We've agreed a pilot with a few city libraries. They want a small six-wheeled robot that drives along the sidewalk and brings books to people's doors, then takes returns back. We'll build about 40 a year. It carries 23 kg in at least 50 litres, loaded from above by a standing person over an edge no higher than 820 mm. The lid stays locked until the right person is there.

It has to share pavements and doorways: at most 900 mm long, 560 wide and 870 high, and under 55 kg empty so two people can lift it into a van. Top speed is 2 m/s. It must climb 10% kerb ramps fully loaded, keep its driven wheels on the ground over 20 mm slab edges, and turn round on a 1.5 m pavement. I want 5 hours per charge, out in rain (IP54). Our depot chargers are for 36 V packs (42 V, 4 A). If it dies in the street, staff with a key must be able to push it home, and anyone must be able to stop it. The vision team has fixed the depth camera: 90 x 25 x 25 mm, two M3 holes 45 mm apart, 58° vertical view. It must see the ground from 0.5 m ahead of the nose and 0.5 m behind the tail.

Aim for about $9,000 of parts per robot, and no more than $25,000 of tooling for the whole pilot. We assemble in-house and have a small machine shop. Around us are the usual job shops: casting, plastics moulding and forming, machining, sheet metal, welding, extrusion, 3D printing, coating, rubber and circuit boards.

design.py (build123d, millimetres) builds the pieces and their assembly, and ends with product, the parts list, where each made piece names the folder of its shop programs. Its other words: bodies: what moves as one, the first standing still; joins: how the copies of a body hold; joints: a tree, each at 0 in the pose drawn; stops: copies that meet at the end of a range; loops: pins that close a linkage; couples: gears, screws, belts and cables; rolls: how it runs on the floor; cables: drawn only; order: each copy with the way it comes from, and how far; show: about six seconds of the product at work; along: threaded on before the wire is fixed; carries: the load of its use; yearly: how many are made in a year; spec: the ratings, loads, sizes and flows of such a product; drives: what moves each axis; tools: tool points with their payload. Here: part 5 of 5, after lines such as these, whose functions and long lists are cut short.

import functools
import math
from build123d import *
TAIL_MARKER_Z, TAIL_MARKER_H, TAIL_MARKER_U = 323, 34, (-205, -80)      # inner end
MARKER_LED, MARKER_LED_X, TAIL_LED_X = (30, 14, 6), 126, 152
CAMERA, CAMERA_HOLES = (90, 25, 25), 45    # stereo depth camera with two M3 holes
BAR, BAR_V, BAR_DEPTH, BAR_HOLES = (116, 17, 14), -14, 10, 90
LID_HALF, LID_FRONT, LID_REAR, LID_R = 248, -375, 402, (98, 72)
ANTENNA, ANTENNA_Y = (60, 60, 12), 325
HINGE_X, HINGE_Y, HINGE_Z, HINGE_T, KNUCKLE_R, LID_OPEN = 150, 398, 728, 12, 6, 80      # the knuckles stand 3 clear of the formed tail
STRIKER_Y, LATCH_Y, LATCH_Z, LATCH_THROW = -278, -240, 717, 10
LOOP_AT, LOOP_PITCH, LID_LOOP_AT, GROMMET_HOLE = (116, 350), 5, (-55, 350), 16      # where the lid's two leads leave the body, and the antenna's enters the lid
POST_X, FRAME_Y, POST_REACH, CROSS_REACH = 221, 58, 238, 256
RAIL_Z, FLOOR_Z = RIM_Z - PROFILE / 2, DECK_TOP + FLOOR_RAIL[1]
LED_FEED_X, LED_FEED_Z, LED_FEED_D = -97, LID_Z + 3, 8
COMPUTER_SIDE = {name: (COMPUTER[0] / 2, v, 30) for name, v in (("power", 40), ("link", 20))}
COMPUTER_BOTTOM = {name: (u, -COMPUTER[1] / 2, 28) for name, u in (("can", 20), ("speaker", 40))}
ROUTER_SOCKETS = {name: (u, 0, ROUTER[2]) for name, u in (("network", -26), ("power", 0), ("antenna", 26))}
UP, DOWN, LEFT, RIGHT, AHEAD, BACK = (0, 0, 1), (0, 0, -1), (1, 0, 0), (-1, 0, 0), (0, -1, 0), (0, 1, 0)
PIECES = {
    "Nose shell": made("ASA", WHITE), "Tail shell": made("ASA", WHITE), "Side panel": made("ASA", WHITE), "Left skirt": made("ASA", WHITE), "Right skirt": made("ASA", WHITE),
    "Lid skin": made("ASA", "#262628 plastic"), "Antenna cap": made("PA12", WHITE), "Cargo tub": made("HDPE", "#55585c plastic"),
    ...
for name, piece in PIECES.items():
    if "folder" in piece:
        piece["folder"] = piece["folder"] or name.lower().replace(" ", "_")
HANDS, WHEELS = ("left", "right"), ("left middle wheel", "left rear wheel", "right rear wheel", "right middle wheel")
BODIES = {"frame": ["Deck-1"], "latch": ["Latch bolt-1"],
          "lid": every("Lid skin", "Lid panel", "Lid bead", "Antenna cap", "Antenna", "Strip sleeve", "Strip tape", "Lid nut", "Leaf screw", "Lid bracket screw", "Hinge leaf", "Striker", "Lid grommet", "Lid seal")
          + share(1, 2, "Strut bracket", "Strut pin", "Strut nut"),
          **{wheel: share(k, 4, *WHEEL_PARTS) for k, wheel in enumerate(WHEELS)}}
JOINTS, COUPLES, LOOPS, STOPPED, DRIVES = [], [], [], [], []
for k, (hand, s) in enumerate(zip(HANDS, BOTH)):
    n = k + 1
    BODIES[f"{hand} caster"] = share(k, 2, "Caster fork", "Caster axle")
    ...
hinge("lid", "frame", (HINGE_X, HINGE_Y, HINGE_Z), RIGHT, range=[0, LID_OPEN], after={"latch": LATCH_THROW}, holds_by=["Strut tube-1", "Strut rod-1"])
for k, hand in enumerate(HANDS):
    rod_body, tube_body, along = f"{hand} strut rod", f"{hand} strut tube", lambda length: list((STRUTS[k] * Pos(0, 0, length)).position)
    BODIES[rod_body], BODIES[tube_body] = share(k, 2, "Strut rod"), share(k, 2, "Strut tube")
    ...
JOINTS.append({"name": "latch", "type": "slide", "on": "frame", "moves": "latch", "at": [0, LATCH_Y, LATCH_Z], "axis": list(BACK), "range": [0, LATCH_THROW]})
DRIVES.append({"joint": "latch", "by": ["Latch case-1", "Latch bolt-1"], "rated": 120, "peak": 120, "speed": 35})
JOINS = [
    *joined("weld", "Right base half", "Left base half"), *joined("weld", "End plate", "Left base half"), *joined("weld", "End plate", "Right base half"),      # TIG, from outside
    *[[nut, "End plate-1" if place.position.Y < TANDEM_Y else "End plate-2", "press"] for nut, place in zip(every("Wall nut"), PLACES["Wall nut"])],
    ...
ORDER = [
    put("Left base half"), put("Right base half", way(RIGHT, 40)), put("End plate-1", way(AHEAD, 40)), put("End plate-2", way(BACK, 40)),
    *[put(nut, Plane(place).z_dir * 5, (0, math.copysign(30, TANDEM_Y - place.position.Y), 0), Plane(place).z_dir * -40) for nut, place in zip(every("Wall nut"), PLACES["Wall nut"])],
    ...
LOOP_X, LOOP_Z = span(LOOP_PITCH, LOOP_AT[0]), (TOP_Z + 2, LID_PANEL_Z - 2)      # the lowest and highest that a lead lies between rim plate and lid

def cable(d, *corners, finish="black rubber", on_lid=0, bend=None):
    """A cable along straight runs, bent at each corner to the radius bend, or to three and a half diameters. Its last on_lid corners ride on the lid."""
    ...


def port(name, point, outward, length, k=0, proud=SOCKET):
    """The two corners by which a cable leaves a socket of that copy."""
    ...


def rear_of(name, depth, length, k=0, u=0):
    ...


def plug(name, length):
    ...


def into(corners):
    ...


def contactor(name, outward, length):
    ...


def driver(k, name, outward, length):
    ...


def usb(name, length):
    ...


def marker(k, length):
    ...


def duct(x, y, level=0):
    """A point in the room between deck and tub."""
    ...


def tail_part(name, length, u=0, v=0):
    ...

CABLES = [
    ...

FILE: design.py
    cable(4, *plug("computer", 20), port("Computer", COMPUTER_SIDE["power"], LEFT, 1)[0]),
    cable(3.5, *plug("link", 20), *into(port("Computer", COMPUTER_SIDE["link"], LEFT, 27))),
    cable(3.5, *plug("router", 60), *into(port("Router", ROUTER_SOCKETS["power"], UP, 40))),
    cable(5, *usb("network", 24), (60, -262, 540), *into(port("Router", ROUTER_SOCKETS["network"], UP, 25)), finish="blue rubber"),
    cable(3, *port("Computer", COMPUTER_BOTTOM["speaker"], AHEAD, 35), *into(port("Speaker", (0, 0, 20), UP, 40, proud=0))),
    cable(3, *plug("fan", 83), port("Fan", (0, 0, 14), UP, 30, proud=0)[1], port("Fan", (0, 0, 14), UP, 30, proud=0)[0]),
    cable(3.5, *plug("latch", 30), (0, LATCH_Y + 15, LATCH_Z - 30)),
    cable(3, *plug("button", 65), *into(rear_of("Button", 24, 40))),
    *[cable(3.5, *plug(f"{hand} lamp", 85), *into(rear_of("Lamp housing", 28, 25, k))) for k, hand in enumerate(HANDS)],
    *[cable(3, *plug(f"{hand} marker", 75), *into(marker(k, 40))) for k, hand in enumerate(HANDS)],
    cable(3, *plug("tail markers", 25), (-55, -240, 330), duct(-55, -240, 6), duct(-116, -150, 3), duct(-116, 345, 3), (-116, 345, TAIL_MARKER_Z), *into(marker(3, 35))),
    cable(3, *port("Marker module", (8, 0, MARKER_LED[2]), UP, 14, 3, 0), *into(marker(2, 14))),
    cable(4, *plug("stop", 35), (44, -250, 330), duct(44, -250, 6), duct(100, -150, 3), duct(100, 322, 3), (100, 322, 340), (156, 322, 560), *into(tail_part("Stop button", 22, -4)), finish="yellow rubber"),
    cable(4, *contactor("coil", UP, 60), (140, 358, 490), (148, 334, 570), *into(tail_part("Stop button", 16, 4)), finish="yellow rubber"),
    cable(3, *tail_part("Stop button", 13, v=-6), (180, 345, 590), (165, 348, 470), *into(tail_part("Brake release", 14, v=6)), finish="yellow rubber"),
    cable(3, *tail_part("Brake release", 30, 3, -6), (145, 300, 340), (70, 298, 330), (66, 298, 270), *into(driver(0, "stop", UP, 24)), finish="yellow rubber"),
    cable(3, *tail_part("Brake release", 30, -3, -6), (160, 290, 340), (-48, 288, 338), *into(driver(1, "stop", UP, 16)), finish="yellow rubber"),
    cable(4, *usb("camera", 90), (-105, -304, 690), *into(rear_of("Depth camera", CAMERA[2] + 6, 18))),
    *[cable(4, *usb(name, rise), *into(rear_of("Depth camera", CAMERA[2] + 6, 24, k))) for k, name, rise in ((1, "left camera", 64), (2, "right camera", 110))],
    cable(4, *usb("rear camera", 65), (-182, -150, 600), (-182, 305, 600), (-60, 325, 690), *into(rear_of("Depth camera", CAMERA[2] + 6, 18, 3))),
    cable(4, *usb("bar", 80), *into(rear_of("Bar sensor", BAR[2] + 6, 40))),
    *[cable(3.5, *usb(name, rise), *into(rear_of("Eye", 22, 28, k))) for k, (name, rise) in enumerate((("eye", 72), ("left eye", 44), ("right eye", 70)))],
    cable(3, *plug("strip", 45), (56, -260, 330), duct(56, -260, -7), duct(112, -150, -7), duct(112, 345, -7), (112, 345, 620), (LOOP_X[0], LOOP_AT[1], 690), (LOOP_X[0], LOOP_AT[1], LOOP_Z[1]),
          (20, LOOP_AT[1] + 25, LED_FEED_Z), (LED_FEED_X, LID_REAR - 25, LED_FEED_Z), (LED_FEED_X, LID_REAR + 0.1, LED_FEED_Z + 1), on_lid=2),
    cable(3, *port("Router", ROUTER_SOCKETS["antenna"], UP, 35), (80, -272, 330), duct(80, -272), duct(88, -205), duct(120, -150), duct(120, 335), (120, 335, 600), (LOOP_X[1], LOOP_AT[1], 690), (LOOP_X[1], LOOP_AT[1], LOOP_Z[1]),
          (70, LOOP_AT[1] - 30, LED_FEED_Z), (*LID_LOOP_AT, LOOP_Z[0]), (*LID_LOOP_AT, 761), (-ANTENNA[0] / 2, ANTENNA_Y, 755), on_lid=3),
]

ROLLING = [[f"{hand} caster wheel", f"Caster tyre-{k + 1}"] for k, hand in enumerate(HANDS)] + [[wheel, f"Drive tyre-{k + 1}"] for k, wheel in enumerate(WHEELS)]

product = {
    "name": "Six-wheeled sidewalk delivery robot",
    "yearly": 40,
    "pieces": PIECES,
    "bodies": BODIES,
    "joins": JOINS,
    "joints": JOINTS,
    "couples": COUPLES,
    "loops": LOOPS,
    "stops": STOPPED,
    "drives": DRIVES,
    "rolls": {"along": list(AHEAD), "wheels": ROLLING, "driven_by": WHEELS[1]},      # all four rear wheels drive
    "tools": [{"on": "Cargo tub-1", "at": [0, FRAME_Y, FLOOR_Z + 150], "payload_kg": 23}],
    "carries": [{"on": ["Cargo tub-1"], "newtons": 230}],
    "cables": CABLES,
    "order": ORDER,
    "show": [
        {"move": {"left drive": 360, "right drive": 360}, "light": True, "seconds": 1.6},
        {"move": {"latch": LATCH_THROW}, "seconds": 0.3},
        {"move": {"lid": LID_OPEN}, "seconds": 1.3},
        {"move": {"lid": 0}, "seconds": 1.1},
        {"move": {"latch": 0}, "seconds": 0.3},
        {"move": {"left drive": 200, "right drive": 200, "left caster": 180, "right caster": 180}, "seconds": 1},
        {"move": {"left drive": 0, "right drive": 0}, "seconds": 0.9},
    ],
    # Standing with all 12 V loads on takes 89 W, and driving 131, with brakes and rolling. A round that stands a quarter of its time takes 120: 5.4 hours from 90% of the pack
    "spec": {"grams": 42000, "size": [502, 863, 790], "volts": 36, "watts": 120, "run_hours": 5, "ip": 54,
             "loads": [{"joint": f"{hand} drive", "newton_metres": DRIVES[0]["peak"]} for hand in HANDS]},
}
